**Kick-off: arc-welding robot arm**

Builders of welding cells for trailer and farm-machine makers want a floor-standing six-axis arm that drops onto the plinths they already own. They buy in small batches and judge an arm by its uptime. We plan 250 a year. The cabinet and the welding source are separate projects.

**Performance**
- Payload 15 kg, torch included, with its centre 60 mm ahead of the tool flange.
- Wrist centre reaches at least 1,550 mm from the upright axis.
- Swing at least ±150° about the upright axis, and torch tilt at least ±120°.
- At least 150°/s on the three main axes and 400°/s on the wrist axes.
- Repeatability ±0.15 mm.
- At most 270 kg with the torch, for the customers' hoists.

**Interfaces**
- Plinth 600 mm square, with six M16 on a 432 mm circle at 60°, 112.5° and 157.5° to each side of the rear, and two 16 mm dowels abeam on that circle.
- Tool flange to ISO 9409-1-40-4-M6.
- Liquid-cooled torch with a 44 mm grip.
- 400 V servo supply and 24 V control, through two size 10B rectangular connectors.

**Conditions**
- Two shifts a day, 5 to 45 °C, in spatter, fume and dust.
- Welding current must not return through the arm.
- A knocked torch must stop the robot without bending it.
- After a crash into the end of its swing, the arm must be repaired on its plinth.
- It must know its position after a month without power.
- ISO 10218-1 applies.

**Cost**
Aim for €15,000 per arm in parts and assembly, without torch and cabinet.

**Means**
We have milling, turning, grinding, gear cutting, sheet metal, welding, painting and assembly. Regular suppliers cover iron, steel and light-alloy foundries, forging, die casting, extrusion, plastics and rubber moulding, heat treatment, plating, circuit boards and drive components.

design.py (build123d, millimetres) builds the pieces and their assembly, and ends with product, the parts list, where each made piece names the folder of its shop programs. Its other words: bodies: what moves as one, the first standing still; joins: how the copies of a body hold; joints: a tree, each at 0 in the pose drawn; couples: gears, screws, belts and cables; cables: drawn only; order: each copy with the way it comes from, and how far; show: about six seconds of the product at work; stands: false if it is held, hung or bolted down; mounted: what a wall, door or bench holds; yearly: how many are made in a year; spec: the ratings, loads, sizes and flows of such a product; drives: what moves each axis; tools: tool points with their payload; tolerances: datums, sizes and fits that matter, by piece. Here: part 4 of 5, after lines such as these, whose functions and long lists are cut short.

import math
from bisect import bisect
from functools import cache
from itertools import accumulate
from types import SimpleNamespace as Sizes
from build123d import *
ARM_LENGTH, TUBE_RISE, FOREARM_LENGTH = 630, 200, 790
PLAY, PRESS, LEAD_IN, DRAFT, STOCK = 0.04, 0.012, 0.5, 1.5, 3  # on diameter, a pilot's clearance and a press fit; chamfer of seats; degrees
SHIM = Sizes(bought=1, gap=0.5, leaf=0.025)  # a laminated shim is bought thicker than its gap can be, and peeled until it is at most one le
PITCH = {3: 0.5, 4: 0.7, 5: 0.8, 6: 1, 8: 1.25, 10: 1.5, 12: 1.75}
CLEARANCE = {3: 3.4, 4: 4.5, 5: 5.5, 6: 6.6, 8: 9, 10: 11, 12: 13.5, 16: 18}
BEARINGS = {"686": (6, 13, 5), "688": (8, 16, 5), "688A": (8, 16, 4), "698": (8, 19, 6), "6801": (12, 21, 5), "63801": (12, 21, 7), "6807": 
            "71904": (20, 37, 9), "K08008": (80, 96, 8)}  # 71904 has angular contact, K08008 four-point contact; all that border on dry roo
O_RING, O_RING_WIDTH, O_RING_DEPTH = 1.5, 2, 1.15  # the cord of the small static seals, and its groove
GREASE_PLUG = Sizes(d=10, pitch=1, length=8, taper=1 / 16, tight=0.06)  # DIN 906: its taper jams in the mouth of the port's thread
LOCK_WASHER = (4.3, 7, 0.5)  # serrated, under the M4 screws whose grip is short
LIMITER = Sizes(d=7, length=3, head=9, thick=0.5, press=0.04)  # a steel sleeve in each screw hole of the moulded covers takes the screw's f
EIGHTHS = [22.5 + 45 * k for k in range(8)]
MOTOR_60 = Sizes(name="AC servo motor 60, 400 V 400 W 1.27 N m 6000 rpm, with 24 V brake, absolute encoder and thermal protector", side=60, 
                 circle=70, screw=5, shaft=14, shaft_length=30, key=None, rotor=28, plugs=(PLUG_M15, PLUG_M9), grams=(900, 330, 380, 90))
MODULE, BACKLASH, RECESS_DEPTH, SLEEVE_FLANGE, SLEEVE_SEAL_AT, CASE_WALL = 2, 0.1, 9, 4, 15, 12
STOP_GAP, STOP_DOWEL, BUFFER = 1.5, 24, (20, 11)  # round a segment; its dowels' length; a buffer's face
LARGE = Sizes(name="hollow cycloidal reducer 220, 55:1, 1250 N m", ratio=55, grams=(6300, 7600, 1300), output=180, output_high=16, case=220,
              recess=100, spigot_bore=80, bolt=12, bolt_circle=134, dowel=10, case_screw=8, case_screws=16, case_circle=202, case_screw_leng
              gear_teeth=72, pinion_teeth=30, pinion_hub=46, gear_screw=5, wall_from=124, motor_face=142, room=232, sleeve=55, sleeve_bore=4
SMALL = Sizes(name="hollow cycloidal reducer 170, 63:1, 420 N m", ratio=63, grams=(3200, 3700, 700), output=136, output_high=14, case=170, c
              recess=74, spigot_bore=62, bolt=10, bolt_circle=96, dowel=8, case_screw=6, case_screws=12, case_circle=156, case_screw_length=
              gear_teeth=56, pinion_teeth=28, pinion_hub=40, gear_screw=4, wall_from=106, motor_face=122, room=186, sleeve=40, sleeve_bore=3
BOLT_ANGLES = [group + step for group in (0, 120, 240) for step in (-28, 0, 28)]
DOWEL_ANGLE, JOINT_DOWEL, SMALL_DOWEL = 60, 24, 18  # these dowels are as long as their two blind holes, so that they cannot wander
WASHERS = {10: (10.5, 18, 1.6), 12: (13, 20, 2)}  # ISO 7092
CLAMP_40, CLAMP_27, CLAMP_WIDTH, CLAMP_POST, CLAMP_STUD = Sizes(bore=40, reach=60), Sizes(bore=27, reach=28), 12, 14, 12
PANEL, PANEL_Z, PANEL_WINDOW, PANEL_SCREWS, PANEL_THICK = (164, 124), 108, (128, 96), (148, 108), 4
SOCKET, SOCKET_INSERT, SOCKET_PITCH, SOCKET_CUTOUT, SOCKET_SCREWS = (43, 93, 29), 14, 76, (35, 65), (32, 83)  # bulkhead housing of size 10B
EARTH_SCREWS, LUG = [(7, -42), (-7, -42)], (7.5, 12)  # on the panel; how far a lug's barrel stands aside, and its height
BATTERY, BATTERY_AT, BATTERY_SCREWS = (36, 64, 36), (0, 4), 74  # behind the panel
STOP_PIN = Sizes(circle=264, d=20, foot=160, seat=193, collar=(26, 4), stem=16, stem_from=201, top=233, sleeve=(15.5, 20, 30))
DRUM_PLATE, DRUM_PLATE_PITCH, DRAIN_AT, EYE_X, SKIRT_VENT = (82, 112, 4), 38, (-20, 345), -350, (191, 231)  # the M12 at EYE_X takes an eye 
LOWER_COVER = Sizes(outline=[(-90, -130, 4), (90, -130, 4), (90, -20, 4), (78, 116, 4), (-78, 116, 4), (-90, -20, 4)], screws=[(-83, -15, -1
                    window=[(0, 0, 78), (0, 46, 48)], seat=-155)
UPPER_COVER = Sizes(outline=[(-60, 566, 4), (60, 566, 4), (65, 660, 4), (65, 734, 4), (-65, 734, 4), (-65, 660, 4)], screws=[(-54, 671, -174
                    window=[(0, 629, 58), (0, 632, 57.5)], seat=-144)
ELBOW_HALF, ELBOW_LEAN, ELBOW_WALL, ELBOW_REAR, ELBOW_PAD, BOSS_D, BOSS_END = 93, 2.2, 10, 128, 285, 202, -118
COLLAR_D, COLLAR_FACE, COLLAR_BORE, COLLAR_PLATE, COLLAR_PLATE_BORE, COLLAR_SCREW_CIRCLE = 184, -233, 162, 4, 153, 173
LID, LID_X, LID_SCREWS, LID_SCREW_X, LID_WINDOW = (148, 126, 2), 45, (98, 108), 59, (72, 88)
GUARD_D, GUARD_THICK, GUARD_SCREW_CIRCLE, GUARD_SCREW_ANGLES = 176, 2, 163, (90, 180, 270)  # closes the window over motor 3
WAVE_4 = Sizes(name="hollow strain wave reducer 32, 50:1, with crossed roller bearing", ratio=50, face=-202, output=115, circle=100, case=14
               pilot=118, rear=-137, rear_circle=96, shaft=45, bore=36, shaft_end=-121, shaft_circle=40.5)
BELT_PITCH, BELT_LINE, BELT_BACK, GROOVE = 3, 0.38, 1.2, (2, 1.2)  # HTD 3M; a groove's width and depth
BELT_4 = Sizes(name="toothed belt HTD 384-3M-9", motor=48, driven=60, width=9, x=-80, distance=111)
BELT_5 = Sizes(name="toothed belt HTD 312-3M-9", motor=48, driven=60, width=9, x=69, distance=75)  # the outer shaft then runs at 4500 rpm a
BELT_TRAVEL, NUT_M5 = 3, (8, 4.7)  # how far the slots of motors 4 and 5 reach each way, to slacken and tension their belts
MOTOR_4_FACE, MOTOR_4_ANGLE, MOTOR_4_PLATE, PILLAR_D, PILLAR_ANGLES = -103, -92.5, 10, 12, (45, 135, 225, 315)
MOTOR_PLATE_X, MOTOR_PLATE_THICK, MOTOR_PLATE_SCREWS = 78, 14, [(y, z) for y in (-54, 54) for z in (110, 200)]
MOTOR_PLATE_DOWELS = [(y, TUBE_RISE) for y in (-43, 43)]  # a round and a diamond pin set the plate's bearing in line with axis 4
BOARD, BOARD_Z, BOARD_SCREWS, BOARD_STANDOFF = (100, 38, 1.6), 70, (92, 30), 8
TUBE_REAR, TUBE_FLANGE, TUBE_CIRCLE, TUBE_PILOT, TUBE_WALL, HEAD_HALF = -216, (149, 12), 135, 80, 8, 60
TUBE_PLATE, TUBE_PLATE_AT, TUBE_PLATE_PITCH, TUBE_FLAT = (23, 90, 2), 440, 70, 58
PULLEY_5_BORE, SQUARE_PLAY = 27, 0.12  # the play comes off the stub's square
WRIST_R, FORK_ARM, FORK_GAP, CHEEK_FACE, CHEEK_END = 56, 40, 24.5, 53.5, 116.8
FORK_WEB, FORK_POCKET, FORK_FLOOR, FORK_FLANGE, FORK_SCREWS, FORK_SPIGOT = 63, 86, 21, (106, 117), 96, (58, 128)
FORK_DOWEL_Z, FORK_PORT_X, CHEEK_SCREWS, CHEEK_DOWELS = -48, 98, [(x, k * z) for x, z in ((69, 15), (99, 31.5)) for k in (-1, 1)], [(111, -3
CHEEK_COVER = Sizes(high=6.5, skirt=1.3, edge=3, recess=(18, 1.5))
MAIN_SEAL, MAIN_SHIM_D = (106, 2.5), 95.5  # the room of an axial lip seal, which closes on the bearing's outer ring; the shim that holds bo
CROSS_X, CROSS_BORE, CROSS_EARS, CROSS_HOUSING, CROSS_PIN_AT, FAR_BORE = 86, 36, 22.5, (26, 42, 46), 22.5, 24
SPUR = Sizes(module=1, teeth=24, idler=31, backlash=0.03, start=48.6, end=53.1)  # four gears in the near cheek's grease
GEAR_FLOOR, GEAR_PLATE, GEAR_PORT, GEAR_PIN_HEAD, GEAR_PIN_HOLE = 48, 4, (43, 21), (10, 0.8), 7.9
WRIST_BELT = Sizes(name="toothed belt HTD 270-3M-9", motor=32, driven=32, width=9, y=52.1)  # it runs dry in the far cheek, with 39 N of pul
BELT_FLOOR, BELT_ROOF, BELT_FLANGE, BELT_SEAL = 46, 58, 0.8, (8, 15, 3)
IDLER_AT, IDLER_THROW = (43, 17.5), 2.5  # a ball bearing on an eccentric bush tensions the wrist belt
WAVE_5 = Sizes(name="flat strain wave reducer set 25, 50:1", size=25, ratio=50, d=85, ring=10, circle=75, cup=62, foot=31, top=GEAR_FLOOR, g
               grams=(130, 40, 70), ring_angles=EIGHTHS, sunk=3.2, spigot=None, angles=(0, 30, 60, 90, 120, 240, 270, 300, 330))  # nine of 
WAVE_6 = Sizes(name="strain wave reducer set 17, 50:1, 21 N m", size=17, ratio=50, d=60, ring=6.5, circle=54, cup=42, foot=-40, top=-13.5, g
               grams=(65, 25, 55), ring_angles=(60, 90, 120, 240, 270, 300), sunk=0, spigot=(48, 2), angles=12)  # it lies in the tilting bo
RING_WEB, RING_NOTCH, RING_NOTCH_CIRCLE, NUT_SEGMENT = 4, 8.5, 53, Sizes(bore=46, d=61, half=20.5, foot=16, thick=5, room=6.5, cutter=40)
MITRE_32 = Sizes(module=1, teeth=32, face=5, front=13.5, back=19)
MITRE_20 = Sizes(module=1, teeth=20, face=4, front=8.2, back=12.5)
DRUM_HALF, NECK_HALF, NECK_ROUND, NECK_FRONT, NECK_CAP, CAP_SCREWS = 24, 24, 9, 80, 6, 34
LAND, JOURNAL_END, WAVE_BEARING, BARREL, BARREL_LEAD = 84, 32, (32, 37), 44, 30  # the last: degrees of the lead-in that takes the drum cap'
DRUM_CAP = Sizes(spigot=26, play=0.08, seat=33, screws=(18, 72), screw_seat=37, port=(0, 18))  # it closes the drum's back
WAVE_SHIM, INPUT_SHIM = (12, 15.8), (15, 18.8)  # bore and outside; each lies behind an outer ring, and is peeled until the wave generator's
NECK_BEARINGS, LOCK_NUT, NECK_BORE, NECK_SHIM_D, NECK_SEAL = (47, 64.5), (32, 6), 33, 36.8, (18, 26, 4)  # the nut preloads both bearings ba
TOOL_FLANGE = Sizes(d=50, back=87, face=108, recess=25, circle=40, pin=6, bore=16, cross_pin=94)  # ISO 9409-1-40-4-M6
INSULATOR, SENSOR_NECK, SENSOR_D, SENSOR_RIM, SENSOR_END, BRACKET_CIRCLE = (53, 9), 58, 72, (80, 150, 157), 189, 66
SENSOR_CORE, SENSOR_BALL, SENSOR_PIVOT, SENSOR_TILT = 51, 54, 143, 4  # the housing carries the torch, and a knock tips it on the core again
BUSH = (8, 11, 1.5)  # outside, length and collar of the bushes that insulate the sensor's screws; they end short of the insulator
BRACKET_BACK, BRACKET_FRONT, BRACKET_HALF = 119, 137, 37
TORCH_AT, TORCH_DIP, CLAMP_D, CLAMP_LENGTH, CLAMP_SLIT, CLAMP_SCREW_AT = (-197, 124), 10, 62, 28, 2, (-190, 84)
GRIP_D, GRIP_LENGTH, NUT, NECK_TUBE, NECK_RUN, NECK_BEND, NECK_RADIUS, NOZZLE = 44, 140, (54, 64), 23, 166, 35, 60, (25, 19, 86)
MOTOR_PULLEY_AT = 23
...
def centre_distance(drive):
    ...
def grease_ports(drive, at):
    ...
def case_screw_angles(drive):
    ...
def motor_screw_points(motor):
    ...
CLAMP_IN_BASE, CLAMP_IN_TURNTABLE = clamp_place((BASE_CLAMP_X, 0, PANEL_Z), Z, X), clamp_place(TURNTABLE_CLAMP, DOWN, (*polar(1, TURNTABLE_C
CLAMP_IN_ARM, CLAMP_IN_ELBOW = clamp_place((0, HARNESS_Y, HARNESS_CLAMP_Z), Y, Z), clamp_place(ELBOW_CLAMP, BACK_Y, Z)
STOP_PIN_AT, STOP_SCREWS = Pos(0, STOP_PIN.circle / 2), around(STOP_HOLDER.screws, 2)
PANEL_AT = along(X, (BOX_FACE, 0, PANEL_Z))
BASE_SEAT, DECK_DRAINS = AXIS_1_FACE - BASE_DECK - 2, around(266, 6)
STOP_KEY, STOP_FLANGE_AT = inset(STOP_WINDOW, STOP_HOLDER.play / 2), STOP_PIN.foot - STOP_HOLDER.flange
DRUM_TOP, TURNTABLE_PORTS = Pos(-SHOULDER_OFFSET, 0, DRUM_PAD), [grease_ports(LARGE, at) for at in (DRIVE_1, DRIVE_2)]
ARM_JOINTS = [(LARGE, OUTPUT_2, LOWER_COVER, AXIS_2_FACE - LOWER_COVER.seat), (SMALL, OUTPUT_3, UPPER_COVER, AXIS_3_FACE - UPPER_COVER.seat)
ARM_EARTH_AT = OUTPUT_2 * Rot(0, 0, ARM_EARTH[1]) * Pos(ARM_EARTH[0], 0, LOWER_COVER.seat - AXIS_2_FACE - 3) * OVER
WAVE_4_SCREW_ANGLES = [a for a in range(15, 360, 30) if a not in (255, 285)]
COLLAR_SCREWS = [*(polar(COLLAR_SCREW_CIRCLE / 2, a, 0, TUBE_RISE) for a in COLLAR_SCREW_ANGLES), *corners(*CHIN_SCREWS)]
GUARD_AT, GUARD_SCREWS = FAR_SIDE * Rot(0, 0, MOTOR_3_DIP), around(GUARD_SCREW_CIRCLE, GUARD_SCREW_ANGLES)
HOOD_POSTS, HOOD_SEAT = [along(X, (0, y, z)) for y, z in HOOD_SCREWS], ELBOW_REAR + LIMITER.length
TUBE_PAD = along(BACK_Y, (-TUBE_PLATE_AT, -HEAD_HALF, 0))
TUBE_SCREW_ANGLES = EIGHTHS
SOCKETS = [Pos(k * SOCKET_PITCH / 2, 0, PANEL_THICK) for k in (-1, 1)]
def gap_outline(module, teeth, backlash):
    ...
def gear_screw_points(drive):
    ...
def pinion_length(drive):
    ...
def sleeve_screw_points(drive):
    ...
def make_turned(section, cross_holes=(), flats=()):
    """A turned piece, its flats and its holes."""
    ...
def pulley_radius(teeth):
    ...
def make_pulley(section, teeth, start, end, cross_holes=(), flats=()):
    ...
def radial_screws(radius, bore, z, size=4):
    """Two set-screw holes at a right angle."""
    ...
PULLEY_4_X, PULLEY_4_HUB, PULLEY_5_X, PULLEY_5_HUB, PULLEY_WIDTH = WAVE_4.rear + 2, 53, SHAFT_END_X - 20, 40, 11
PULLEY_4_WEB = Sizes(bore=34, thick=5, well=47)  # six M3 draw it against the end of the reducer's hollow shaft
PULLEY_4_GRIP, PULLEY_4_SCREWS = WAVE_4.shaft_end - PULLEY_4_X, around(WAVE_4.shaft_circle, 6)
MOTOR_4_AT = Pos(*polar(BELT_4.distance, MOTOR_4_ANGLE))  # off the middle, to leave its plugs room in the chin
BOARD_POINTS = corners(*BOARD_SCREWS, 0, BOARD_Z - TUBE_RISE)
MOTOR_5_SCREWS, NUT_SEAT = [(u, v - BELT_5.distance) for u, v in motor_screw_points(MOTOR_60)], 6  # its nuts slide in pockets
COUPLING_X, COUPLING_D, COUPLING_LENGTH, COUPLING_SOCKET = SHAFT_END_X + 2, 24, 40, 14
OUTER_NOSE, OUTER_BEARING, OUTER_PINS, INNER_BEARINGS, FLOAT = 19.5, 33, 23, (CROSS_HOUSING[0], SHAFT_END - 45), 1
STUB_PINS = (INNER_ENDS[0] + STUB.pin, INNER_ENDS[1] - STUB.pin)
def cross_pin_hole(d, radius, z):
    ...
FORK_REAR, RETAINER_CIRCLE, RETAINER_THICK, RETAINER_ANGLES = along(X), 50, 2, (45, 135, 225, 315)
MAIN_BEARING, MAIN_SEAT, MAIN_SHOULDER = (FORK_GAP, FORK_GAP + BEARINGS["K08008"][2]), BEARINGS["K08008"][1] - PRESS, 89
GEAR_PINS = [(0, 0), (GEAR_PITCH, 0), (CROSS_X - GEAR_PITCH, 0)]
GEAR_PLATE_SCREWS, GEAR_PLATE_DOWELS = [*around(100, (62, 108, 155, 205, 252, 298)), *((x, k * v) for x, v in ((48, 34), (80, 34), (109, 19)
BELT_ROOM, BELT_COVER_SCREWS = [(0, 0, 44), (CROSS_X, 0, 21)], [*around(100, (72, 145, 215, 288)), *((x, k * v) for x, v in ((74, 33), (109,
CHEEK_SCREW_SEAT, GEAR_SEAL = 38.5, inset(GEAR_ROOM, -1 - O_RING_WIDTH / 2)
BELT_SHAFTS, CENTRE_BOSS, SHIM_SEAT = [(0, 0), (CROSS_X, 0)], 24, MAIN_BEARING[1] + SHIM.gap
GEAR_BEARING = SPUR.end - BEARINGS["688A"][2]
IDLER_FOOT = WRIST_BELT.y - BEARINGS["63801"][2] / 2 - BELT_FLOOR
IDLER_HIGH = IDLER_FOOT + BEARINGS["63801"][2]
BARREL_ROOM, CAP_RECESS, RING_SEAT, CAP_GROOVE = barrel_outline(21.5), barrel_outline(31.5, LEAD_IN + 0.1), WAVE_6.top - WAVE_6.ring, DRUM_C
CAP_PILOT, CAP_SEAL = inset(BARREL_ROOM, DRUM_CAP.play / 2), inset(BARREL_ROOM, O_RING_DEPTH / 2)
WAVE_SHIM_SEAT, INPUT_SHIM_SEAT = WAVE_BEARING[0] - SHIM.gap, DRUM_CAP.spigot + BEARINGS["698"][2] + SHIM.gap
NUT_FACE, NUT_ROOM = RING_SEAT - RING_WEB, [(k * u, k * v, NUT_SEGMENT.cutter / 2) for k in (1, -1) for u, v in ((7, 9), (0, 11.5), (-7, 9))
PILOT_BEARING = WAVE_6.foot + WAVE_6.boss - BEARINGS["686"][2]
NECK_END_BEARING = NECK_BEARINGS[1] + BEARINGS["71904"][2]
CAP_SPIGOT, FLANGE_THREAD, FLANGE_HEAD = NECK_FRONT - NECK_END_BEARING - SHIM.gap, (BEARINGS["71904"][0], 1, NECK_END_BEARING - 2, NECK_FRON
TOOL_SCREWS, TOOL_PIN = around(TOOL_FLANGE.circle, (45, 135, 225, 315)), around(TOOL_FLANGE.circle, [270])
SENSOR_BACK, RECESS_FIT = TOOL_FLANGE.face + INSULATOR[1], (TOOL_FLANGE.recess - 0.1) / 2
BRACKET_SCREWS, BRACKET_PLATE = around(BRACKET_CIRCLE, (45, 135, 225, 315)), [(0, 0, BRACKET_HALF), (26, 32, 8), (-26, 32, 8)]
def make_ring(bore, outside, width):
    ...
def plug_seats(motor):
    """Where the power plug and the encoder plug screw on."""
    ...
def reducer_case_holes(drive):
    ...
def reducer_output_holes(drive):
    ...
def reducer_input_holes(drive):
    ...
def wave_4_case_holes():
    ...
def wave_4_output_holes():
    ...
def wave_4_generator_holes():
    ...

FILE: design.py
def make_mitre_gear(gear, hub, cross_holes):
    """A straight mitre gear with its apex at the origin and a gap on +X; hub runs from its back round to its bore."""
    pitch, lean = gear.module * gear.teeth / 2, gear.module * math.sqrt(0.5)
    cone = pitch * math.sqrt(2)
    toe = 1 - gear.face / cone
    heel = Plane((0, 0, 2 * pitch), x_dir=(1, 0, -1), z_dir=(1, 0, 1)) * gap_outline(gear.module, gear.teeth * math.sqrt(2), 0.04 * gear.module)
    gap = Solid.make_loft([heel.transform_geometry(Matrix([[f, 0, 0, 0], [0, f, 0, 0], [0, 0, f, 0], [0, 0, 0, 1]])) for f in (toe - 0.06, 1.03)], ruled=True)
    with BuildPart() as mitre:
        add(make_turned([(2 * pitch * toe - gear.front, gear.front), ((pitch + lean) * toe, (pitch - lean) * toe), (pitch + lean, pitch - lean), (2 * pitch - gear.back, gear.back), *hub], cross_holes))
        cut(*(Rot(0, 0, 360 * k / gear.teeth) * gap for k in range(gear.teeth)))
    return mitre.part


def make_pinned_mitre(gear):
    end = CROSS_HOUSING[0]
    return make_mitre_gear(gear, [(7, gear.back), (7, end - 0.5), (5.5, end - 0.5), (5.5, end), (4, end), (4, gear.front)], cross_pin_hole(3, 7, CROSS_PIN_AT))


def make_hollow_mitre():
    hub = [(16.5, MITRE_32.back + 0.5), (16.5, OUTER_BEARING - 0.5), (15, OUTER_BEARING - 0.5), (15, OUTER_BEARING), (12.5, OUTER_BEARING), (12.5, OUTER_NOSE), (10.9, OUTER_NOSE), (10.9, MITRE_32.front)]
    return make_mitre_gear(MITRE_32, hub, cross_pin_hole(3, 16.5, OUTER_PINS))


def motor_pulley_holes():
    return radial_screws(12, MOTOR_60.shaft / 2, 11)[:1]


def make_motor_pulley():
    tip, start, end = pulley_radius(BELT_4.motor), MOTOR_PULLEY_AT - 5.5, MOTOR_PULLEY_AT + 5.5
    return make_pulley([(7, 7), (12, 7), (12, start - 1), (tip + 2, start - 1), (tip + 2, start), (tip, start), (tip, end), (tip + 2, end), (tip + 2, end + 1), (7, end + 1)], BELT_4.motor, start, end, motor_pulley_holes())


def make_belt(belt, distance, idlers=()):
    """It wraps the driven pulley, at the origin, and the driving one on +X; an idler runs on its back."""
    wheels = [(0, 0, pulley_radius(belt.driven)), (distance, 0, pulley_radius(belt.motor)), *((u, v, -BEARINGS["63801"][1] / 2 - BELT_BACK) for u, v in idlers)]  # without its teeth
    with BuildPart() as loop:
        with BuildSketch():
            add(patch(inset(wheels, -BELT_BACK)))
            add(patch(wheels), mode=Mode.SUBTRACT)
        extrude(amount=belt.width / 2, both=True)
    return loop.part


SENSOR_LID, SENSOR_THREAD, SENSOR_SEAT = SENSOR_END - 14, 60, SENSOR_BACK + 12


def make_sensor_core():
    """The half that is screwed to the flange; its spring and contact are left out."""
    r = SENSOR_CORE / 2
    with BuildPart() as core:
        with Locations((0, 0, SENSOR_PIVOT)):
            Sphere(SENSOR_BALL / 2)
        split(bisect_by=level(SENSOR_PIVOT + 10), keep=Keep.BOTTOM)
        revolve(half_section([(0, SENSOR_BACK - 3.5), (RECESS_FIT, SENSOR_BACK - 3.5, LEAD_IN), (RECESS_FIT, SENSOR_BACK), (r, SENSOR_BACK, LEAD_IN), (r, SENSOR_PIVOT), (0, SENSOR_PIVOT)]), Axis.Z)
        drill([holes(on(HERE, TOOL_SCREWS, SENSOR_SEAT), DOWN, BUSH[0] + 0.1, 12, counterbore=(12, 0), above=30), reamed(on(HERE, TOOL_PIN, SENSOR_BACK), Z, TOOL_FLANGE.pin, 6)])
    return core.part


def sensor_holes():
    return [tapped(on(HERE, BRACKET_SCREWS, BRACKET_FRONT), Z, 4, 9)]


def make_sensor():
    r, (rim, start, end), neck, back, throat = SENSOR_D / 2, SENSOR_RIM, SENSOR_NECK / 2, SENSOR_BACK + 3, SENSOR_BALL / 2 - 0.5
    with BuildPart() as housing:
        add(make_turned([(throat + 1, back), (neck, back, LEAD_IN), (neck, BRACKET_FRONT), (r, BRACKET_FRONT), (r, start), (rim / 2, start, 1), (rim / 2, end, 1), (r + 1, end), (r + 1, end + 4, 0.5),
                         (SENSOR_THREAD / 2, end + 4), (SENSOR_THREAD / 2, SENSOR_LID), (throat, SENSOR_LID), (throat, BRACKET_FRONT), (throat + 1, BRACKET_FRONT - 4)], sensor_holes()))
        with Locations((0, 0, SENSOR_PIVOT)):
            Sphere(SENSOR_BALL / 2 + 0.05, mode=Mode.SUBTRACT)
    return housing.part


def make_sensor_cap():
    r, start = SENSOR_D / 2, SENSOR_RIM[2] + 4
    return make_turned([(SENSOR_THREAD / 2, start), (r, start), (r, SENSOR_END, 0.8), (0, SENSOR_END), (0, SENSOR_END - 3), (SENSOR_THREAD / 2, SENSOR_END - 3)])


CLAMP_END, NUT_THREAD = CLAMP_LENGTH / 2, 36


def make_torch_grip():
    r = GRIP_D / 2
    return make_turned([(8, -GRIP_LENGTH), (r, -GRIP_LENGTH, 1.5), (r, -CLAMP_END - 9), (r + 3, -CLAMP_END - 9, 1), (r + 3, -CLAMP_END), (r, -CLAMP_END), (r, CLAMP_END + 3), (NUT_THREAD / 2, CLAMP_END + 3),
                        (NUT_THREAD / 2, CLAMP_END + 26), (NECK_TUBE / 2, CLAMP_END + 26), (NECK_TUBE / 2, CLAMP_END + 6), (2, CLAMP_END + 6), (2, 12 - GRIP_LENGTH), (8, 12 - GRIP_LENGTH)])


def make_torch_nut():
    (d, length), start = NUT, CLAMP_END + 3
    with BuildPart() as nut:
        revolve(half_section([(NUT_THREAD / 2, start), (d / 2 + 1, start, 1), (d / 2 - 2, start + length, 2), (NECK_TUBE / 2 + 0.1, start + length), (NECK_TUBE / 2 + 0.1, start + 24), (NUT_THREAD / 2, start + 24)]), Axis.Z)
        cut(*(spun([(0, start + 14), (2.5, start + 17), (2.5, start + length + 1), (0, start + length + 1)], Pos(u, v)) for u, v in around(d - 2.5, EIGHTHS)))
    return nut.part


NOZZLE_AT = Pos(NECK_RADIUS, 0, NECK_RUN) * Rot(0, NECK_BEND, 0) * Pos(-NECK_RADIUS, 0, 6)


def make_torch_neck():
    with BuildPart() as neck:
        with BuildLine(Plane.XZ):
            run = Line((0, CLAMP_END + 6), (0, NECK_RUN))
            bend = JernArc(run @ 1, run % 1, NECK_RADIUS, -NECK_BEND)
            Line(bend @ 1, bend @ 1 + (bend % 1) * 6)
        with BuildSketch(level(CLAMP_END + 6)):
            Circle(NECK_TUBE / 2)
            Circle(2, mode=Mode.SUBTRACT)
        sweep()
        add(spun([(2, 0), (10, 0), (10, 20), (4, 26), (4, NOZZLE[2] - 8), (2.5, NOZZLE[2] - 2), (0.6, NOZZLE[2] - 2), (0.6, 26), (2, 20)], NOZZLE_AT))
    return neck.part


def make_gas_nozzle():
    d, tip, length = NOZZLE
    return make_turned([(10, 0), (d / 2, 0, 0.5), (d / 2, length - 24), (tip / 2, length), (tip / 2 - 1.5, length), (10, length - 24)])


def make_welding_wire():
    return make_ring(0, 1.2, 60)


# ---------------------------------------------------------------- Where each copy goes, and in what order
PLACES, BODIES, JOINS, PIECES = {}, {"base": []}, [], {}
ORANGE, GREY, PALE, BLACK = "#c8502f paint", "#4b515a paint", "#e4e5e7 paint", "black paint"


def put(piece, body, places, travel=0, come=Z, **more):
    """Gives copies of a piece their places, and returns the step that brings them there; come is in the first place's own axes."""
    places = places if isinstance(places, list) else [places]
    names = [f"{piece}-{len(PLACES.setdefault(piece, [])) + k + 1}" for k in range(len(places))]
    PLACES[piece] += places
    BODIES.setdefault(body, []).extend(names)
    return {"put": names, **({"from": way(places[0], come), "travel": travel} if travel else {}), **more}


def together(*steps):
    return {**steps[0], "put": [name for step in steps for name in step["put"]]}


def group(name, steps, come, travel):
    return [{"group": name, "steps": steps}, {"put": ["@" + name], "from": come, "travel": travel}]


def join(a, b, how="press"):
    JOINS.append([*(step if isinstance(step, str) else step["put"][0] for step in (a, b)), how])


def bought(piece, name, **more):
    PIECES[piece] = {"bought": name, **more}
    return piece


def screws(size, length, body, at, points=((0, 0),), z=0, down=False, standard="ISO4762", travel=0):
    """Screws whose heads bear at height z of a place and face its +Z, or its -Z if down. All go in with medium threadlocker, which also seals those that reach into a gear case."""
    kind = {"ISO4762": "Cap screw", "ISO10642": "Countersunk screw", "ISO7380": "Button screw", "ISO4026": "Set screw"}[standard]
    piece = bought(f"{kind} M{size}x{length}", f"{standard} M{size}x{length}", finish="blackened steel")
    return put(piece, body, [at * Pos(u, v, z) * (OVER if down else HERE) for u, v in points], travel or length + 15)


def sunk_screws(size, length, body, at, points, z):
    return screws(size, length, body, at, points, z, standard="ISO10642")


def set_screws(size, length, body, at, tip, z, angles=(0,)):
    return [screws(size, length, body, at * Rot(0, 0, a) * along(X, (tip + length, 0, z)), standard="ISO4026") for a in angles]


def pin(d, length, body, at, into, travel=0):
    step = put(bought(f"Pin {d}x{length}", f"ISO2338 {d}x{length}"), body, at * Pos(0, 0, -length / 2), travel or length + 20)
    join(step, into)
    return step


def hardened_pin(d, length, body, at, into, travel=0):
    piece = bought(f"Pin {d}x{length}", f"hardened dowel pin ISO 8734, {d} m6 x {length}", grams=round(d * d * length / 160, 1), material="bearing steel 100Cr6", finish="steel")
    step = put(piece, body, at * Pos(0, 0, -length / 2), travel or length + 20)
    join(step, into)
    return step


def diamond_pin(d, length, body, at, into, travel=0):
    """The X of at points to the spigot or round pin that it pairs with, or away from it."""
    piece = bought(f"Diamond pin {d}x{length}", f"hardened locating pin with diamond head, {d} x {length}", grams=round(d * d * length / 200, 1), material="steel", finish="steel")
    step = put(piece, body, at * Pos(0, 0, -length / 2), travel or length + 20)
    join(step, into)
    return step


def dowel_pair(d, length, body, at, points, into, travel=0, round_pin=pin):
    """A round pin, and a diamond pin that leaves room along the line between the two."""
    (a, b), (u, v) = points
    line = Rot(0, 0, math.degrees(math.atan2(v - b, u - a)))
    return together(*(kind(d, length, body, at * Pos(*point) * line, into, travel) for kind, point in zip((round_pin, diamond_pin), points)))


# The press fits take 0.010 of a 688A's clearance and 0.012 of a 6801's, and leave some. They take all of a K08008's, so that each of the two holds the tilting body radially and both ways along its axis.
SPECIAL_BEARINGS = {**{number: "ball bearing {}, {}x{}x{}, clearance MC5 (0.013 to 0.020)".format(number, *BEARINGS[number]) for number in ("686", "688", "698")},
                    "688A": "open ball bearing 688A, 8x16x4, clearance MC5 (0.013 to 0.020)", "6801": "sealed ball bearing 6801-2RS C4, 12x21x5, clearance 0.018 to 0.033",
                    "63801": "sealed ball bearing 63801-2RS C3, 12x21x7, clearance 0.011 to 0.025", "71904": "angular contact ball bearing 71904 AC, 20x37x9",
                    "K08008": "thin section four-point contact ball bearing K08008XP0A, 80x96x8, clearance 0 to 0.013"}


def bearing(number, at, shaft, housing, travel=30, come=Z):
    """shaft and housing: the body and the copy that each ring sits on; None for a ring that slides on its seat, or has none."""
    name, more = (SPECIAL_BEARINGS[number], {"material": "bearing steel 100Cr6", "finish": "steel"}) if number in SPECIAL_BEARINGS else (f"BEARING {number}", {})
    rings = [put(bought(f"Bearing {number} {ring} ring", name, **more), body, at, travel, come) for ring, (body, _) in (("inner", shaft), ("outer", housing))]
    for ring, (_, seat) in zip(rings, (shaft, housing)):
        if seat:
            join(ring, seat)  # an outer ring in a bore of the nominal size (H7) pushes in and is trapped between shoulders
    return together(*rings)


def shim(piece, bore, outside, body, at, travel, come=Z, end_play=False):
    peeled = "one or two leaves under" if end_play else "at most one leaf over"
    name = f"laminated shim {bore} x {outside} x {SHIM.bought}, leaves of {SHIM.leaf}, peeled to {peeled} its measured gap"
    return put(bought(piece, name, material="stainless steel", finish="steel"), body, at, travel, come)


def male(d, pitch, start, end, at=HERE, inside=False):
    return {"male": not inside, "d": d, "pitch": pitch, "from": on(at, [(0, 0)], start)[0], "to": on(at, [(0, 0)], end)[0]}


def servo(motor, at, body, rotor_body, turn=0):
    """The step that lays a motor on the bench, and the one that screws its plugs on."""
    size, sockets = motor.side, list(zip(motor.plugs, plug_seats(motor)))
    parts = [put(bought(f"Motor {size} {part}", motor.name, grams=grams, material="steel", finish="steel" if part == "rotor" else BLACK, **more), *where)
             for part, grams, more, where in zip(("stator", "rotor", "brake", "encoder"), motor.grams, ({}, {}, {}, {"threads": [male(plug.d - 3, 1, 0, 7, seat) for plug, seat in sockets]}),
                                                 ((body, at), (rotor_body, at * Rot(0, 0, turn)), (body, at), (body, at)))]
    plugs = [put(bought(f"Motor plug {plug.d}", plug.name, grams=round(plug.d ** 3 / 220), material="brass", finish="nickel", threads=[male(plug.d - 3, 1, 0, 7, inside=True)]), body, at * seat, 10)
             for plug, seat in sockets]
    return together(*parts), together(*plugs)


def o_ring(bore, cord, body, at, travel, come=Z):
    return put(bought(f"O-ring {bore}x{cord}", f"ORING {bore}x{cord}", material="rubber FKM"), body, at, travel, come)

def laid_o_ring(piece, circles, body, at, come=Z):
    return put(bought(piece, f"O-ring {round(band(circles).length / math.pi - O_RING)} x {O_RING}", material="rubber FKM", finish="black rubber"), body, at, 15, come)


def lip_seal(shaft, outside, width, body, at, housing, travel, come=Z):
    step = put(bought(f"Lip seal {shaft}", f"radial shaft seal {shaft}x{outside}x{width}", grams=round(outside * width / 30, 1), material="rubber FKM", finish="brown rubber"), body, at, travel, come)
    join(step, housing)
    return step


def grease_plugs(body, places, travel):
    p = GREASE_PLUG
    name = f"hexagon socket pipe plug DIN 906, M{p.d} x {p.pitch} taper thread, with thread sealant"
    return put(bought("Grease plug", name, grams=4, material="steel", finish="zinc steel", threads=[male(p.d, p.pitch, 0, -p.length)]), body, places, travel)


def washered_screws(length, body, at, points=((0, 0),), z=0):
    """M4 button screws, each on a lock washer."""
    washer = bought("Lock washer 4", "serrated lock washer {} x {} x {}".format(*LOCK_WASHER), grams=0.1, material="spring steel", finish="blackened steel")
    return [put(washer, body, [at * Pos(u, v, z) for u, v in points], 15), screws(4, length, body, at, points, z + LOCK_WASHER[2], standard="ISO7380")]


def moulded_cover(piece, body, at, seats, travel):
    """Its limiters are pressed in on the bench; seats: where they stand on the casting."""
    name = f"headed compression limiter for M5, knurled, {CLEARANCE[5]} x {LIMITER.d} x {LIMITER.length}"
    cover, limiters = put(piece, body, at), put(bought("Compression limiter", name, grams=0.5, material="steel", finish="zinc steel"), body, seats, travel)
    for limiter in limiters["put"]:
        join(limiter, cover)
    return [*group(piece.lower(), [cover, limiters], way(seats[0]), 120), together(*(screws(5, 12, body, seat, z=LIMITER.length + LIMITER.thick, travel=travel) for seat in seats))]


def harness_clamp(size, body, at, travel=0, **more):
    return put(bought(f"Harness clamp {size.bore}", f"hinged clamp {size.bore} with rubber lining, on a spacer with M8 stud", grams=size.bore + size.reach, material="steel", finish="zinc steel",
                      threads=[male(8, PITCH[8], -size.reach, -size.reach - CLAMP_STUD)]), body, at, travel, **more)


def earth(body, places, length):
    """Ring terminals, each under a screw of its own."""
    lug = bought("Earth lug", "ring terminal M4, 4 mm2, bent 90 degrees", grams=2, material="copper", finish="nickel")
    return [put(lug, body, places, 90), together(*(screws(4, length, body, at, z=1, travel=90) for at in places))]


def stop_steps(drive, at, body, case):
    """The stop segment is dowelled to the reducer's case, and shares its screws. The round dowel takes the blow."""
    stop, size, middle = drive.stop, drive.case_screw, at * Rot(0, 0, drive.stop.at)
    dowels = dowel_pair(drive.dowel, STOP_DOWEL, body, middle * Pos(0, 0, drive.output_high) * OVER, around(drive.case_circle, stop.dowels), case, round_pin=hardened_pin)
    segment = put(f"Stop segment {drive.case}", body, middle * Pos(0, 0, STOP_GAP), 30, DOWN)
    buffers = put(bought(f"Stop buffer {stop.buffer}", f"polyurethane buffer pad {BUFFER[0]} x {BUFFER[1]} x {stop.buffer}, 90 Shore A", material="polyurethane rubber", finish="black rubber"), body,
                  [middle * Rot(0, 0, k * stop.span / 2) * Pos(drive.output / 2 + STOP_GAP + 1, k * stop.buffer / 2, STOP_GAP + 1) for k in (-1, 1)], 30, DOWN)
    for buffer in buffers["put"]:
        join(buffer, segment, "glue")
    return [dowels, segment, screws(size, stop.screw_length, body, middle, around(drive.case_circle, stop.screws), STOP_GAP + size + 0.5, True, travel=110), buffers]


def main_drive(axis, drive, at, output, body, link, housing, motor_turn=0):
    """Reducer, gears and motor go into their housing; output is the place of the flange, which belongs to the other link."""
    size, motor, inward, shaft, rotor = drive.case, drive.motor, way(at), f"input {axis}", f"rotor {axis}"
    unit = [put(bought(f"Reducer {size} {part}", drive.name, grams=grams, material="steel", finish="steel", threads=threads(taps(drive))), *where)
            for part, grams, taps, where in zip(("case", "output", "input"), drive.grams, (reducer_case_holes, reducer_output_holes, reducer_input_holes), ((body, at), (link, output), (shaft, at)))]
    reducer = [together(*unit),
               o_ring(drive.pilot - 3, 2, body, at * Pos(0, 0, drive.case_end + 4.4), 60), o_ring(drive.sleeve, 2, link, output * Pos(0, 0, SLEEVE_SEAL_AT), 30, DOWN),
               put(f"Cable sleeve {drive.sleeve}", link, output * Pos(0, 0, RECESS_DEPTH - SLEEVE_FLANGE), 170, DOWN), screws(4, 10, link, output, sleeve_screw_points(drive), RECESS_DEPTH - SLEEVE_FLANGE, True),
               put(f"Centre gear {drive.gear_teeth}", shaft, at * Pos(0, 0, drive.gear_from), 70),
               screws(drive.gear_screw, 4 * drive.gear_screw, shaft, at, gear_screw_points(drive), drive.gear_from + drive.gear_width - 6, travel=60)]
    seat, half_tooth = at * Pos(centre_distance(drive), 0), 180 / drive.pinion_teeth
    motor_unit, plugs = servo(motor, seat * Pos(0, 0, drive.motor_face) * Rot(0, 0, motor_turn) * OVER, body, rotor, motor_turn - half_tooth)
    pinion = seat * Pos(0, 0, drive.gear_from - 1) * Rot(0, 0, half_tooth)
    bench = [motor_unit, plugs, o_ring(motor.pilot, O_RING, body, seat * Pos(0, 0, drive.motor_face - O_RING_DEPTH / 2), 60, DOWN),
             put(f"Pinion {drive.pinion_teeth}", rotor, pinion, 60, DOWN), *set_screws(6, 8, rotor, pinion, motor.key[1], pinion_length(drive) - 7)]
    free = [a for a in case_screw_angles(drive) if axis == 1 or a - drive.stop.at not in drive.stop.screws]
    return [lip_seal(drive.sleeve, *drive.seal, body, at * Pos(0, 0, drive.motor_face - drive.seal[1]), housing, 450), *group(f"reducer {axis}", reducer, way(at, DOWN), 190),
            screws(drive.case_screw, drive.case_screw_length, body, at, around(drive.case_circle, free), drive.output_high + drive.case_screw + 1, True, travel=110),
            *(stop_steps(drive, at, body, unit[0]) if axis > 1 else []), grease_plugs(body, [along(inward, point) * Pos(0, 0, -2) for point in grease_ports(drive, at).points], 450),
            *group(f"motor {axis}", bench, inward, 450), screws(motor.screw, 30 if motor.screw == 8 else 25, body, seat, motor_screw_points(motor), drive.motor_face + motor.flange, travel=400)]


def joint_dowel(drive, at, body, link):
    return diamond_pin(drive.dowel, JOINT_DOWEL, body, at * Rot(0, 0, DOWEL_ANGLE) * Pos(drive.bolt_circle / 2, 0), link)


def joint_bolts(drive, at, body, seat):
    points, thick = around(drive.bolt_circle, BOLT_ANGLES), WASHERS[drive.bolt][2]
    washer = bought(f"Washer {drive.bolt}", f"hardened washer ISO 7092, size {drive.bolt}, 300 HV", grams=drive.bolt / 4, material="steel", finish="blackened steel")
    return [put(washer, body, [at * Pos(u, v, -seat) * OVER for u, v in points], 230), screws(drive.bolt, 40, body, at, points, -seat - thick, True, travel=230)]


def belt(piece, spec, body, at):
    return put(bought(piece, spec.name, grams=8, material="rubber CR", finish="black rubber"), body, at, in_place="wound")  # endless: slipped over its pulleys while slack, then tensioned


def wrist_servo(axis, at, rotor_body):
    """A wrist motor, and the pulley or coupling on its shaft."""
    steps = list(servo(MOTOR_60, at, "elbow", rotor_body))
    if axis == 6:
        coupling = ELBOW * AXIS_4 * Pos(0, 0, COUPLING_X)
        return [*steps, put("Coupling", rotor_body, coupling, 50, DOWN), *set_screws(4, 6, rotor_body, coupling, MOTOR_60.shaft / 2 - 1, COUPLING_LENGTH - 10)]
    pulley = bought("Motor pulley", "timing pulley HTD 48-3M-9 with flanges, bore 14", grams=55, material="aluminium", finish="aluminium", threads=threads(motor_pulley_holes()))
    return [*steps, put(pulley, rotor_body, at, 40), *set_screws(4, 6, rotor_body, at, MOTOR_60.shaft / 2 - 1, 11)]


def wrist_motor(axis, at, rotor_body, length=16):
    return [*group(f"motor {axis}", wrist_servo(axis, at, rotor_body), way(at, DOWN), 70), screws(5, length, "elbow", at, motor_screw_points(MOTOR_60), -MOTOR_60.flange, True, travel=140)]


def base_steps():
    housing, inside = "with bulkhead housing, size 10B, keyed", PANEL_AT * Pos(*BATTERY_AT) * OVER
    sockets = together(*(put(bought(piece, name, grams=190, material="aluminium", finish="grey paint"), "base", PANEL_AT * at, 40) for piece, name, at in (
        ("Power socket", f"heavy-duty socket, 6 poles 690 V 40 A, 12 poles 500 V 10 A and earth, {housing}", SOCKETS[0]), ("Signal socket", f"heavy-duty socket, 42 poles 250 V 10 A, {housing}", SOCKETS[1]))))
    battery = bought("Battery", "primary lithium thionyl chloride battery 3.6 V 19 Ah, size D, in a holder with fuse, blocking diode and keyed plug", grams=120, material="ABS", finish="black plastic")
    panel = [put("Connector panel", "base", PANEL_AT), *earth("base", [PANEL_AT * Pos(u, v) * OVER * Rot(0, 0, 0 if u > 0 else 180) for u, v in EARTH_SCREWS], 5),
             sockets, screws(4, 8, "base", PANEL_AT, [p[:2] for at in SOCKETS for p in on(at, corners(*SOCKET_SCREWS))], PANEL_THICK + 4, travel=40),
             put(battery, "base", inside, 30), screws(4, 6, "base", inside, around(BATTERY_SCREWS, (90, 270)), 2, travel=50)]
    sleeve = bought("Stop sleeve", f"polyurethane tube {STOP_PIN.sleeve[0]} x {STOP_PIN.sleeve[1]}, 90 Shore A", material="polyurethane rubber", finish="black rubber")
    stop = [put("Stop holder", "base", STOP_PIN_AT), put("Stop pin", "base", STOP_PIN_AT, 60), put(sleeve, "base", STOP_PIN_AT * Pos(0, 0, STOP_PIN.stem_from), 40)]
    join("Stop pin-1", "Stop holder-1")
    join("Stop sleeve-1", "Stop pin-1")
    return [put("Base", "base", HERE), joint_dowel(LARGE, DRIVE_1, "base", "Base-1"), *group("stop", stop, DOWN, 240), screws(6, 25, "base", STOP_PIN_AT, STOP_SCREWS, STOP_FLANGE_AT, True, travel=180),
            harness_clamp(CLAMP_40, "base", CLAMP_IN_BASE, 190), *group("connector panel", panel, X, 60), screws(5, 12, "base", PANEL_AT, corners(*PANEL_SCREWS), PANEL_THICK, standard="ISO7380")]


def turntable_steps():
    steps = [put("Turntable", "turntable", HERE), *main_drive(1, LARGE, DRIVE_1, DRIVE_1, "turntable", "base", "Turntable-1", 180), *main_drive(2, LARGE, DRIVE_2, ARM * OUTPUT_2, "turntable", "lower arm", "Turntable-1"),
             harness_clamp(CLAMP_40, "turntable", CLAMP_IN_TURNTABLE, path=[(0, 0, 20), (10, 0, 0), (0, 0, 460)]), put("Drum plate", "turntable", DRUM_TOP, 20),
             sunk_screws(4, 10, "turntable", DRUM_TOP, around(DRUM_PLATE_PITCH, (90, 270)), DRUM_PLATE[2])]
    return [*group("turntable", steps, Z, 40), *joint_bolts(LARGE, DRIVE_1, "base", BASE_SEAT)]


def arm_steps():
    steps = [put("Lower arm", "lower arm", ARM), *(joint_dowel(drive, ARM * at, "lower arm", "Lower arm-1") for drive, at, *_ in ARM_JOINTS)]
    return [*group("lower arm", steps, BACK_Y, 40), *joint_bolts(LARGE, ARM * OUTPUT_2, "lower arm", ARM_JOINTS[0][3]), *earth("lower arm", [ARM * ARM_EARTH_AT * Rot(0, 0, 180)], 8),
            harness_clamp(CLAMP_27, "lower arm", ARM * CLAMP_IN_ARM, 90)]


def elbow_steps():
    axis, w = ELBOW * AXIS_4, WAVE_4
    unit = [put(bought(f"Strain wave 32 {part}", w.name, grams=grams, material="steel", finish="steel", threads=threads(taps)), body, axis)
            for part, grams, taps, body in (("case", 1700, wave_4_case_holes(), "elbow"), ("output", 950, wave_4_output_holes(), "tube"), ("generator", 450, wave_4_generator_holes(), "wave 4"))]
    pulley, plate, flange = axis * Pos(0, 0, PULLEY_4_X), axis * Pos(0, 0, MOTOR_4_FACE), axis * Pos(0, 0, TUBE_REAR)
    pillars = around(w.rear_circle, PILLAR_ANGLES)
    cartridge = [together(*unit), put("Axis 4 pulley", "wave 4", pulley, 30), screws(3, 10, "wave 4", pulley, PULLEY_4_SCREWS, PULLEY_4_GRIP + PULLEY_4_WEB.thick, travel=60),
                 put("Pillar", "elbow", [axis * Pos(u, v, w.rear) for u, v in pillars], 70),
                 put("Motor 4 plate", "elbow", plate, 50), screws(5, 50, "elbow", plate, pillars, MOTOR_4_PLATE), *wrist_motor(4, plate * MOTOR_4_AT, "rotor 4"),
                 belt("Belt 4", BELT_4, "elbow", axis * Pos(0, 0, BELT_4.x) * Rot(0, 0, MOTOR_4_ANGLE))]
    collar = ELBOW * along(BACK_X, (COLLAR_FACE, 0, 0), BACK_Y)
    dowels = dowel_pair(6, SMALL_DOWEL, "elbow", ELBOW * along(X, (MOTOR_PLATE_X, 0, 0)), MOTOR_PLATE_DOWELS, "Elbow housing-1", 70)
    pinned = [put("Axis 4 flange", "tube", flange), pin(6, 16, "tube", flange * Pos(*around(TUBE_CIRCLE, [180])[0]) * OVER, "Axis 4 flange-1")]
    steps = [put("Elbow housing", "elbow", ELBOW), dowels, *main_drive(3, SMALL, ELBOW * DRIVE_3, ARM * OUTPUT_3, "elbow", "lower arm", "Elbow housing-1"),
             harness_clamp(CLAMP_27, "elbow", ELBOW * CLAMP_IN_ELBOW, 100), *group("axis 4 drive", cartridge, BACK_X, 190),
             screws(5, 25, "elbow", axis, around(w.case_circle, WAVE_4_SCREW_ANGLES), w.case_from, True, travel=90), *group("axis 4 flange", pinned, BACK_X, 50),
             screws(5, 16, "tube", flange, around(w.circle, 12), 6, True, travel=50), put("Collar plate", "elbow", collar, 20), sunk_screws(3, 10, "elbow", collar, COLLAR_SCREWS, COLLAR_PLATE)]
    return [*group("elbow", steps, Y, 250), *joint_bolts(SMALL, ARM * OUTPUT_3, "lower arm", ARM_JOINTS[1][3])]


def mitre(piece, gear, body, at, come=DOWN):
    """Only its teeth are hard. Its hub is seated first, and the pin hole is then drilled and reamed through hub and shaft in the jig."""
    name = f"hardened mitre gear, module {gear.module}, {gear.teeth} teeth, {piece.split()[0].lower()}"
    return put(bought(piece, name, material="steel", finish="blackened steel", grams={32: 32, 20: 12}[gear.teeth]), body, at, 40, come)


def pinned_mitre(gear, body, at, shaft, come=DOWN):
    return [mitre(f"Pinned mitre gear {gear.teeth}", gear, body, at, come), pin(3, 14, body, at * along(X, (0, 0, CROSS_PIN_AT)), shaft)]


def wave_part(wave, name):
    return bought(f"Strain wave {wave.size} {name}", wave.name, grams=wave.grams[("circular spline", "flexspline", "generator").index(name)], material="steel", finish="steel")


def cross_shaft_steps(piece, gear, body, at, housing):
    """The outer bearing is pressed onto the shaft on the bench, and the inner one against an anvil on the shaft's outer end."""
    turned, shaft = at * Rot(0, 0, 180 / gear.teeth), f"{piece}-1"
    inner, outer = (bearing("698", at * Pos(0, 0, z), (body, shaft), ("tube", housing), 35, DOWN) for z in (CROSS_HOUSING[0], CROSS_HOUSING[2] - BEARINGS["698"][2]))
    return [*group(piece.lower(), [put(piece, body, turned), outer], way(at), 50), inner, *pinned_mitre(gear, body, turned, shaft)]


def axial_seal(cheek, housing):
    step = put(bought("Axial seal", f"axial lip seal {MAIN_SEAT:.0f}x{MAIN_SEAL[0]}x3, steel-backed", grams=6, material="rubber FKM", finish="brown rubber"), "tube",
               WRIST * cheek * Pos(0, 0, FORK_GAP + MAIN_SEAL[1]), 70, DOWN)
    join(step, housing)
    return step


def tilt_steps():
    """The flange's spindle goes in from the front. The tool flange is pressed on against an anvil in the empty barrel, and then the drive of axis 6 goes in from the back.
    Both bearings of the input shaft are pressed on at the bench, and the drum cap slides over the rear one."""
    at, rear, w, body = WRIST * FORWARD, WRIST * FORK_REAR, WAVE_6, "Tilting body-1"
    nut = bought("Lock nut", "precision lock nut M20 x 1, self-locking", grams=20, material="steel", finish="blackened steel", threads=[male(*FLANGE_THREAD[:2], 0, LOCK_NUT[1], inside=True)])
    back, front = (bearing("71904", at * Pos(0, 0, z), ("flange", "Flange shaft-1"), ("tilt", body), 60) for z in NECK_BEARINGS)
    spindle = [put("Flange shaft", "flange", at), back, put("Bearing spacer", "tilt", at, 50), front, put(nut, "flange", at * Pos(0, 0, NECK_END_BEARING), 30)]
    nuts = [rear * Pos(0, 0, NUT_FACE - NUT_SEGMENT.thick) * Rot(0, 0, a) for a in (0, 180)]
    reducer = [*(put("Nut segment", "tilt", place, path=[way(place, (0, -19, 0)), (100, 0, 0)]) for place in nuts),
               put(wave_part(w, "circular spline"), "tilt", rear, path=[(w.spigot[1] + 0.1, 0, 0), (0, 70, 0)]),
               screws(3, 16, "tilt", rear, around(w.circle, w.ring_angles), w.top, travel=90), put(wave_part(w, "flexspline"), "flange", rear, 100),
               *(screws(w.screw, 6, "flange", rear, around(w.boss_circle, w.angles)[k::2], w.foot + w.boss, travel=110) for k in (0, 1))]
    drive = [put("Input shaft", "wave 6", rear), put(wave_part(w, "generator"), "wave 6", rear, 60), put("Input sleeve", "wave 6", rear, 50), *pinned_mitre(MITRE_20, "wave 6", rear, "Input shaft-1", Z),
             bearing("686", rear * Pos(0, 0, PILOT_BEARING), ("wave 6", "Input shaft-1"), ("flange", "Flange shaft-1"), come=DOWN),
             bearing("698", rear * Pos(0, 0, DRUM_CAP.spigot), ("wave 6", "Input shaft-1"), ("tilt", "Drum cap-1"))]
    lid = [put("Drum cap", "tilt", rear), laid_o_ring("Drum cap O-ring", CAP_SEAL, "tilt", rear * Pos(0, 0, CAP_GROOVE), DOWN), grease_plugs("tilt", rear * Pos(*DRUM_CAP.port, WRIST_R - 6), 20),
           shim("Input shim", *INPUT_SHIM, "tilt", rear * Pos(0, 0, INPUT_SHIM_SEAT) * OVER, 20, end_play=True)]
    cap = at * Pos(0, 0, NECK_FRONT)
    nose = [put("Neck cap", "tilt", cap), lip_seal(*NECK_SEAL, "tilt", cap * Pos(0, 0, 0.5), "Neck cap-1", 20, DOWN)]
    join("Tool flange-1", "Flange shaft-1")
    return [put("Tilting body", "tilt", WRIST), *group("spindle", spindle, BACK_X, 60), o_ring(BEARINGS["71904"][1], O_RING, "tilt", cap * Pos(0, 0, -O_RING_DEPTH / 2), 30),
            shim("Neck shim", NECK_BORE, NECK_SHIM_D, "tilt", at * Pos(0, 0, NECK_END_BEARING), 40), *group("neck cap", nose, BACK_X, 40),
            sunk_screws(3, 12, "tilt", cap, corners(CAP_SCREWS, CAP_SCREWS), NECK_CAP), put("Tool flange", "flange", at, 30), pin(6, 45, "flange", at * along(X, (0, 0, TOOL_FLANGE.cross_pin)), "Tool flange-1"),
            *reducer, *group("input shaft", drive, X, 110), *group("drum cap", lid, X, 40), screws(3, 10, "tilt", rear, corners(*DRUM_CAP.screws), DRUM_CAP.screw_seat, travel=40)]


def shaft_steps():
    at, outer, tube, stubs = WRIST * along(X, (CROSS_X, 0, 0)), ("shaft 5", "Outer shaft-1"), "Inner shaft-1", ("Front stub", "Rear stub")
    inner = [put("Inner shaft", "shaft 6", at), put("Steady bush", "shaft 6", at, 360)]
    join("Steady bush-1", tube, "glue")
    for stub, z, come in zip(stubs, STUB_PINS, (DOWN, Z)):
        inner += [put(stub, "shaft 6", at, 40, come), pin(3, 18, "shaft 6", at * along(X, (0, 0, z)), tube)]
        join(f"{stub}-1", tube)
    inner += [bearing("6801", at * Pos(0, 0, INNER_BEARINGS[0]), ("shaft 6", "Front stub-1"), outer, come=DOWN), *pinned_mitre(MITRE_20, "shaft 6", at, "Front stub-1")]
    both = [put("Outer shaft", "shaft 5", at), bearing("6905", at * Pos(0, 0, OUTER_BEARING), outer, ("tube", "Fork-1"), come=DOWN), mitre("Hollow mitre gear", MITRE_32, "shaft 5", at),
            *(pin(3, 6, "shaft 5", at * Rot(0, 0, a) * along(X, (BEARINGS["6801"][1] / 2 + 3.1, 0, OUTER_PINS)), "Hollow mitre gear-1") for a in (0, 180)),
            *group("inner shaft", inner, BACK_X, 780), bearing("6801", at * Pos(0, 0, INNER_BEARINGS[1]), ("shaft 6", "Rear stub-1"), ("shaft 5", None), 70)]
    ring = WRIST * FORK_REAR * Pos(0, 0, FORK_SPIGOT[1])
    return [*group("long shafts", both, X, 60), put("Bearing retainer", "tube", ring, 760), screws(3, 8, "tube", ring, around(RETAINER_CIRCLE, RETAINER_ANGLES), RETAINER_THICK)]


def far_cheek_steps():
    """The far cheek brings the shafts of axis 6, whose belt runs dry, outside the lip seals. Its shim takes up what the main bearings are under their width.
    It is warmed to 80 C, and then slides over its main bearing by hand."""
    at, cheek = WRIST * FAR_CHEEK, "Far cheek-1"
    bench = [put("Far cheek", "tube", at), shim("Main shim", MAIN_SHOULDER, MAIN_SHIM_D, "tube", at * Pos(0, 0, MAIN_BEARING[1]), 20, DOWN), axial_seal(FAR_CHEEK, cheek)]
    for piece, body, point in zip(("Centre pulley", "Cross pulley"), ("centre 6", "cross 6"), BELT_SHAFTS):
        seat = at * Pos(*point)
        bench += [lip_seal(*BELT_SEAL, "tube", seat * Pos(0, 0, sum(CROSS_HOUSING[::2]) / 2 - BELT_SEAL[2] / 2), cheek, 30), *cross_shaft_steps(piece, MITRE_20, body, seat, cheek)]
    idler, lid = at * Pos(*IDLER_AT, BELT_FLOOR), at * Pos(0, 0, CHEEK_FACE)
    tensioner = [put("Idler bush", "tube", idler), bearing("63801", idler * Pos(0, 0, IDLER_FOOT), ("tube", "Idler bush-1"), ("idler 6", None))]
    return [bearing("K08008", at * Pos(0, 0, FORK_GAP), ("tilt", "Tilting body-1"), ("tube", cheek), 50), dowel_pair(6, SMALL_DOWEL, "tube", at * Pos(0, 0, FORK_GAP), CHEEK_DOWELS, "Fork-1", 50),
            o_ring(FAR_BORE, O_RING, "tube", at * Pos(CROSS_X, 0, FORK_GAP - O_RING_DEPTH / 2), 50), *group("far cheek", bench, Y, 60), screws(6, 25, "tube", at, CHEEK_SCREWS, CHEEK_SCREW_SEAT, travel=60),
            belt("Wrist belt", WRIST_BELT, "tube", at * Pos(0, 0, WRIST_BELT.y)), *group("belt idler", tensioner, Y, 30), screws(3, 16, "tube", idler, [(-IDLER_THROW, 0)], IDLER_HIGH, standard="ISO7380"),
            put("Belt cover", "tube", lid, 20), sunk_screws(3, 12, "tube", lid, BELT_COVER_SCREWS, CHEEK_COVER.high)]

def near_cheek_steps():
    """The reducer of axis 5, the gears that drive it, and the plate that shuts their grease in."""
    at, w, lead = WRIST * NEAR_CHEEK, WAVE_5, 180 / MITRE_32.teeth - 180 / SPUR.teeth  # how far the cross shaft's spur gear stands off a gap
    steps = [put(wave_part(w, "flexspline"), "tilt", at, 40), screws(w.screw, 10, "tilt", at, around(w.boss_circle, w.angles), w.foot + w.boss, travel=45),
             put(wave_part(w, "circular spline"), "tube", at, 30), screws(3, 12, "tube", at, around(w.circle, w.ring_angles), w.top - w.sunk, travel=30),
             shim("Wave shim", *WAVE_SHIM, "tilt", at * Pos(0, 0, WAVE_SHIM_SEAT), 40, end_play=True)]
    turned = at * Rot(0, 0, -lead)
    core = [put("Wave gear", "wave 5", turned), put(wave_part(w, "generator"), "wave 5", turned, 30, DOWN), put("Generator spacer", "wave 5", at, 30, DOWN),
            bearing("688", at * Pos(0, 0, WAVE_BEARING[0]), ("wave 5", "Wave gear-1"), ("tilt", "Tilting body-1"), come=DOWN)]
    seat, lid = at * Pos(CROSS_X, 0), at * Pos(0, 0, CHEEK_FACE)
    cartridge = [put("Cross housing", "tube", seat), *cross_shaft_steps("Cross shaft", MITRE_32, "cross 5", seat, "Cross housing-1")]
    plate, ring = [put("Gear plate", "tube", lid)], bought("Shim ring", "shim ring 8 x 10 x 0.4", material="steel", finish="steel")
    for k, (point, body, gear) in enumerate(zip(GEAR_PINS, ("wave 5", "idler gear 1", "idler gear 2"), (None, "Idler gear-1", "Idler gear-2"))):
        spot = at * Pos(*point)
        idler = [put("Idler gear", body, spot * Rot(0, 0, -(-1) ** k * lead * SPUR.teeth / SPUR.idler), 20)] if k else []
        plate += group(f"gear pin {k + 1}", [put("Gear pin", "tube", spot), bearing("688A", spot * Pos(0, 0, GEAR_BEARING), ("tube", None), (body, gear)), *idler,
                                             put(ring, "tube", spot * Pos(0, 0, SPUR.end), 20)], Y, 20)
        join(f"Gear pin-{k + 1}", "Gear plate-1")
    return [*steps, *group("wave generator", core, BACK_Y, 40), *group("cross cartridge", cartridge, BACK_Y, 60), screws(3, 10, "tube", seat, [(0, k * CROSS_EARS) for k in (-1, 1)], CROSS_HOUSING[2]),
            laid_o_ring("Gear plate O-ring", GEAR_SEAL, "tube", lid * Pos(0, 0, -O_RING_DEPTH / 2)), dowel_pair(3, 8, "tube", lid, GEAR_PLATE_DOWELS, "Fork-1"),
            *group("gear plate", plate, BACK_Y, 30), sunk_screws(3, 10, "tube", lid, GEAR_PLATE_SCREWS, GEAR_PLATE), grease_plugs("tube", lid * Pos(*GEAR_PORT, GEAR_PLATE), 20),
            put("Cheek cover", "tube", lid, 20), sunk_screws(4, 6, "tube", lid, GEAR_PINS[2:], CHEEK_COVER.high), *washered_screws(5, "tube", lid, z=CHEEK_COVER.high - CHEEK_COVER.recess[1])]


def forearm_steps():
    pad, axis = TUBE * TUBE_PAD, ELBOW * AXIS_4
    tube = [put("Arm tube", "tube", TUBE), pin(6, 16, "tube", WRIST * along(BACK_X, (FORK_FLANGE[1] + 3, 0, FORK_DOWEL_Z)), "Arm tube-1")]
    near = bearing("K08008", WRIST * NEAR_CHEEK * Pos(0, 0, FORK_GAP), ("tilt", "Tilting body-1"), ("tube", "Fork-1"))  # pressed onto its journal on the bench; the fork is warmed to take it
    wrist = [put("Fork", "tube", WRIST), axial_seal(NEAR_CHEEK, "Fork-1"), *group("tilting body", [*tilt_steps(), near], Y, 100), *shaft_steps(),
             *far_cheek_steps(), *near_cheek_steps(), grease_plugs("tube", WRIST * along(DOWN, (FORK_PORT_X, 0, 0.5 - FORK_ARM)), 40)]
    plate, pulley = axis * Pos(0, 0, MOTOR_PLATE_X), axis * Pos(0, 0, PULLEY_5_X)
    face = plate * Pos(0, 0, MOTOR_PLATE_THICK)
    standoff = bought("Standoff", "hexagon standoff M3 x 8, male and female", grams=2, material="brass", finish="nickel", threads=[male(3, 0.5, 0, -6), male(3, 0.5, BOARD_STANDOFF, BOARD_STANDOFF - 6, inside=True)])
    hub = [put("Axis 5 pulley", "shaft 5", pulley), bearing("6807", plate, ("shaft 5", "Axis 5 pulley-1"), ("elbow", None))]
    motors = [put("Wrist motor plate", "elbow", plate), *group("axis 5 pulley", hub, BACK_X, 30), *wrist_motor(5, face * Pos(0, -BELT_5.distance) * OVER, "rotor 5", 20),
              put(bought("Nut M5", "ISO4032 M5", finish="zinc steel"), "elbow", [plate * Pos(u, v, NUT_SEAT - NUT_M5[1]) * Rot(0, 0, 90) for u, v in MOTOR_5_SCREWS], 30, DOWN),
              belt("Belt 5", BELT_5, "elbow", axis * Pos(0, 0, BELT_5.x) * Rot(0, 0, -90)), *wrist_motor(6, face * OVER, "shaft 6"), put(standoff, "elbow", [face * Pos(u, v) for u, v in BOARD_POINTS], 20),
              put("Encoder board", "elbow", face * Pos(0, BOARD_Z - TUBE_RISE, BOARD_STANDOFF), 130), screws(3, 6, "elbow", face, BOARD_POINTS, BOARD_STANDOFF + BOARD[2], standard="ISO7380")]
    flange_screws = [{"put": screws(6, 25, "tube", TUBE * FORWARD, [point], TUBE_FLANGE[1])["put"], "path": [(-50, 0, 0), way(FORWARD, (*point, 0))]} for point in around(TUBE_CIRCLE, TUBE_SCREW_ANGLES)]
    return [*group("arm tube", tube, BACK_X, 50), *flange_screws, put("Tube plate", "tube", pad, 20), sunk_screws(3, 8, "tube", pad, around(TUBE_PLATE_PITCH, (90, 270)), TUBE_PLATE[2]),
            *group("wrist", wrist, BACK_X, 780), screws(6, 25, "tube", WRIST * FORK_REAR, corners(FORK_SCREWS, FORK_SCREWS), FORK_FLANGE[0], True), *group("wrist motors", motors, X, 110),
            screws(6, 25, "elbow", face, [(y, z - TUBE_RISE) for y, z in MOTOR_PLATE_SCREWS], travel=140), *set_screws(5, 6, "shaft 5", pulley, PULLEY_5_BORE / 2 - 0.5, 8, (90,))]


def cover_steps():
    lid = ELBOW * Pos(LID_X, 0, ELBOW_PAD)
    steps = [put("Top lid", "elbow", lid, 30), sunk_screws(3, 8, "elbow", lid, corners(*LID_SCREWS, LID_SCREW_X - LID_X), LID[2]),
             *moulded_cover("Rear cover", "elbow", ELBOW, [ELBOW * at * Pos(0, 0, ELBOW_REAR) for at in HOOD_POSTS], 120),
             put("Elbow guard", "elbow", ELBOW * GUARD_AT, path=[way(GUARD_AT, (0, 0, 3)), way(GUARD_AT, (-120, 0, 0))]),
             *washered_screws(10, "elbow", ELBOW * GUARD_AT, GUARD_SCREWS, GUARD_THICK)]
    for piece, cover in (("Lower cover", LOWER_COVER), ("Upper cover", UPPER_COVER)):
        steps += moulded_cover(piece, "lower arm", ARM, [ARM * along(BACK_Y, (x, y, z)) for x, z, y in cover.screws], 60)
    return steps
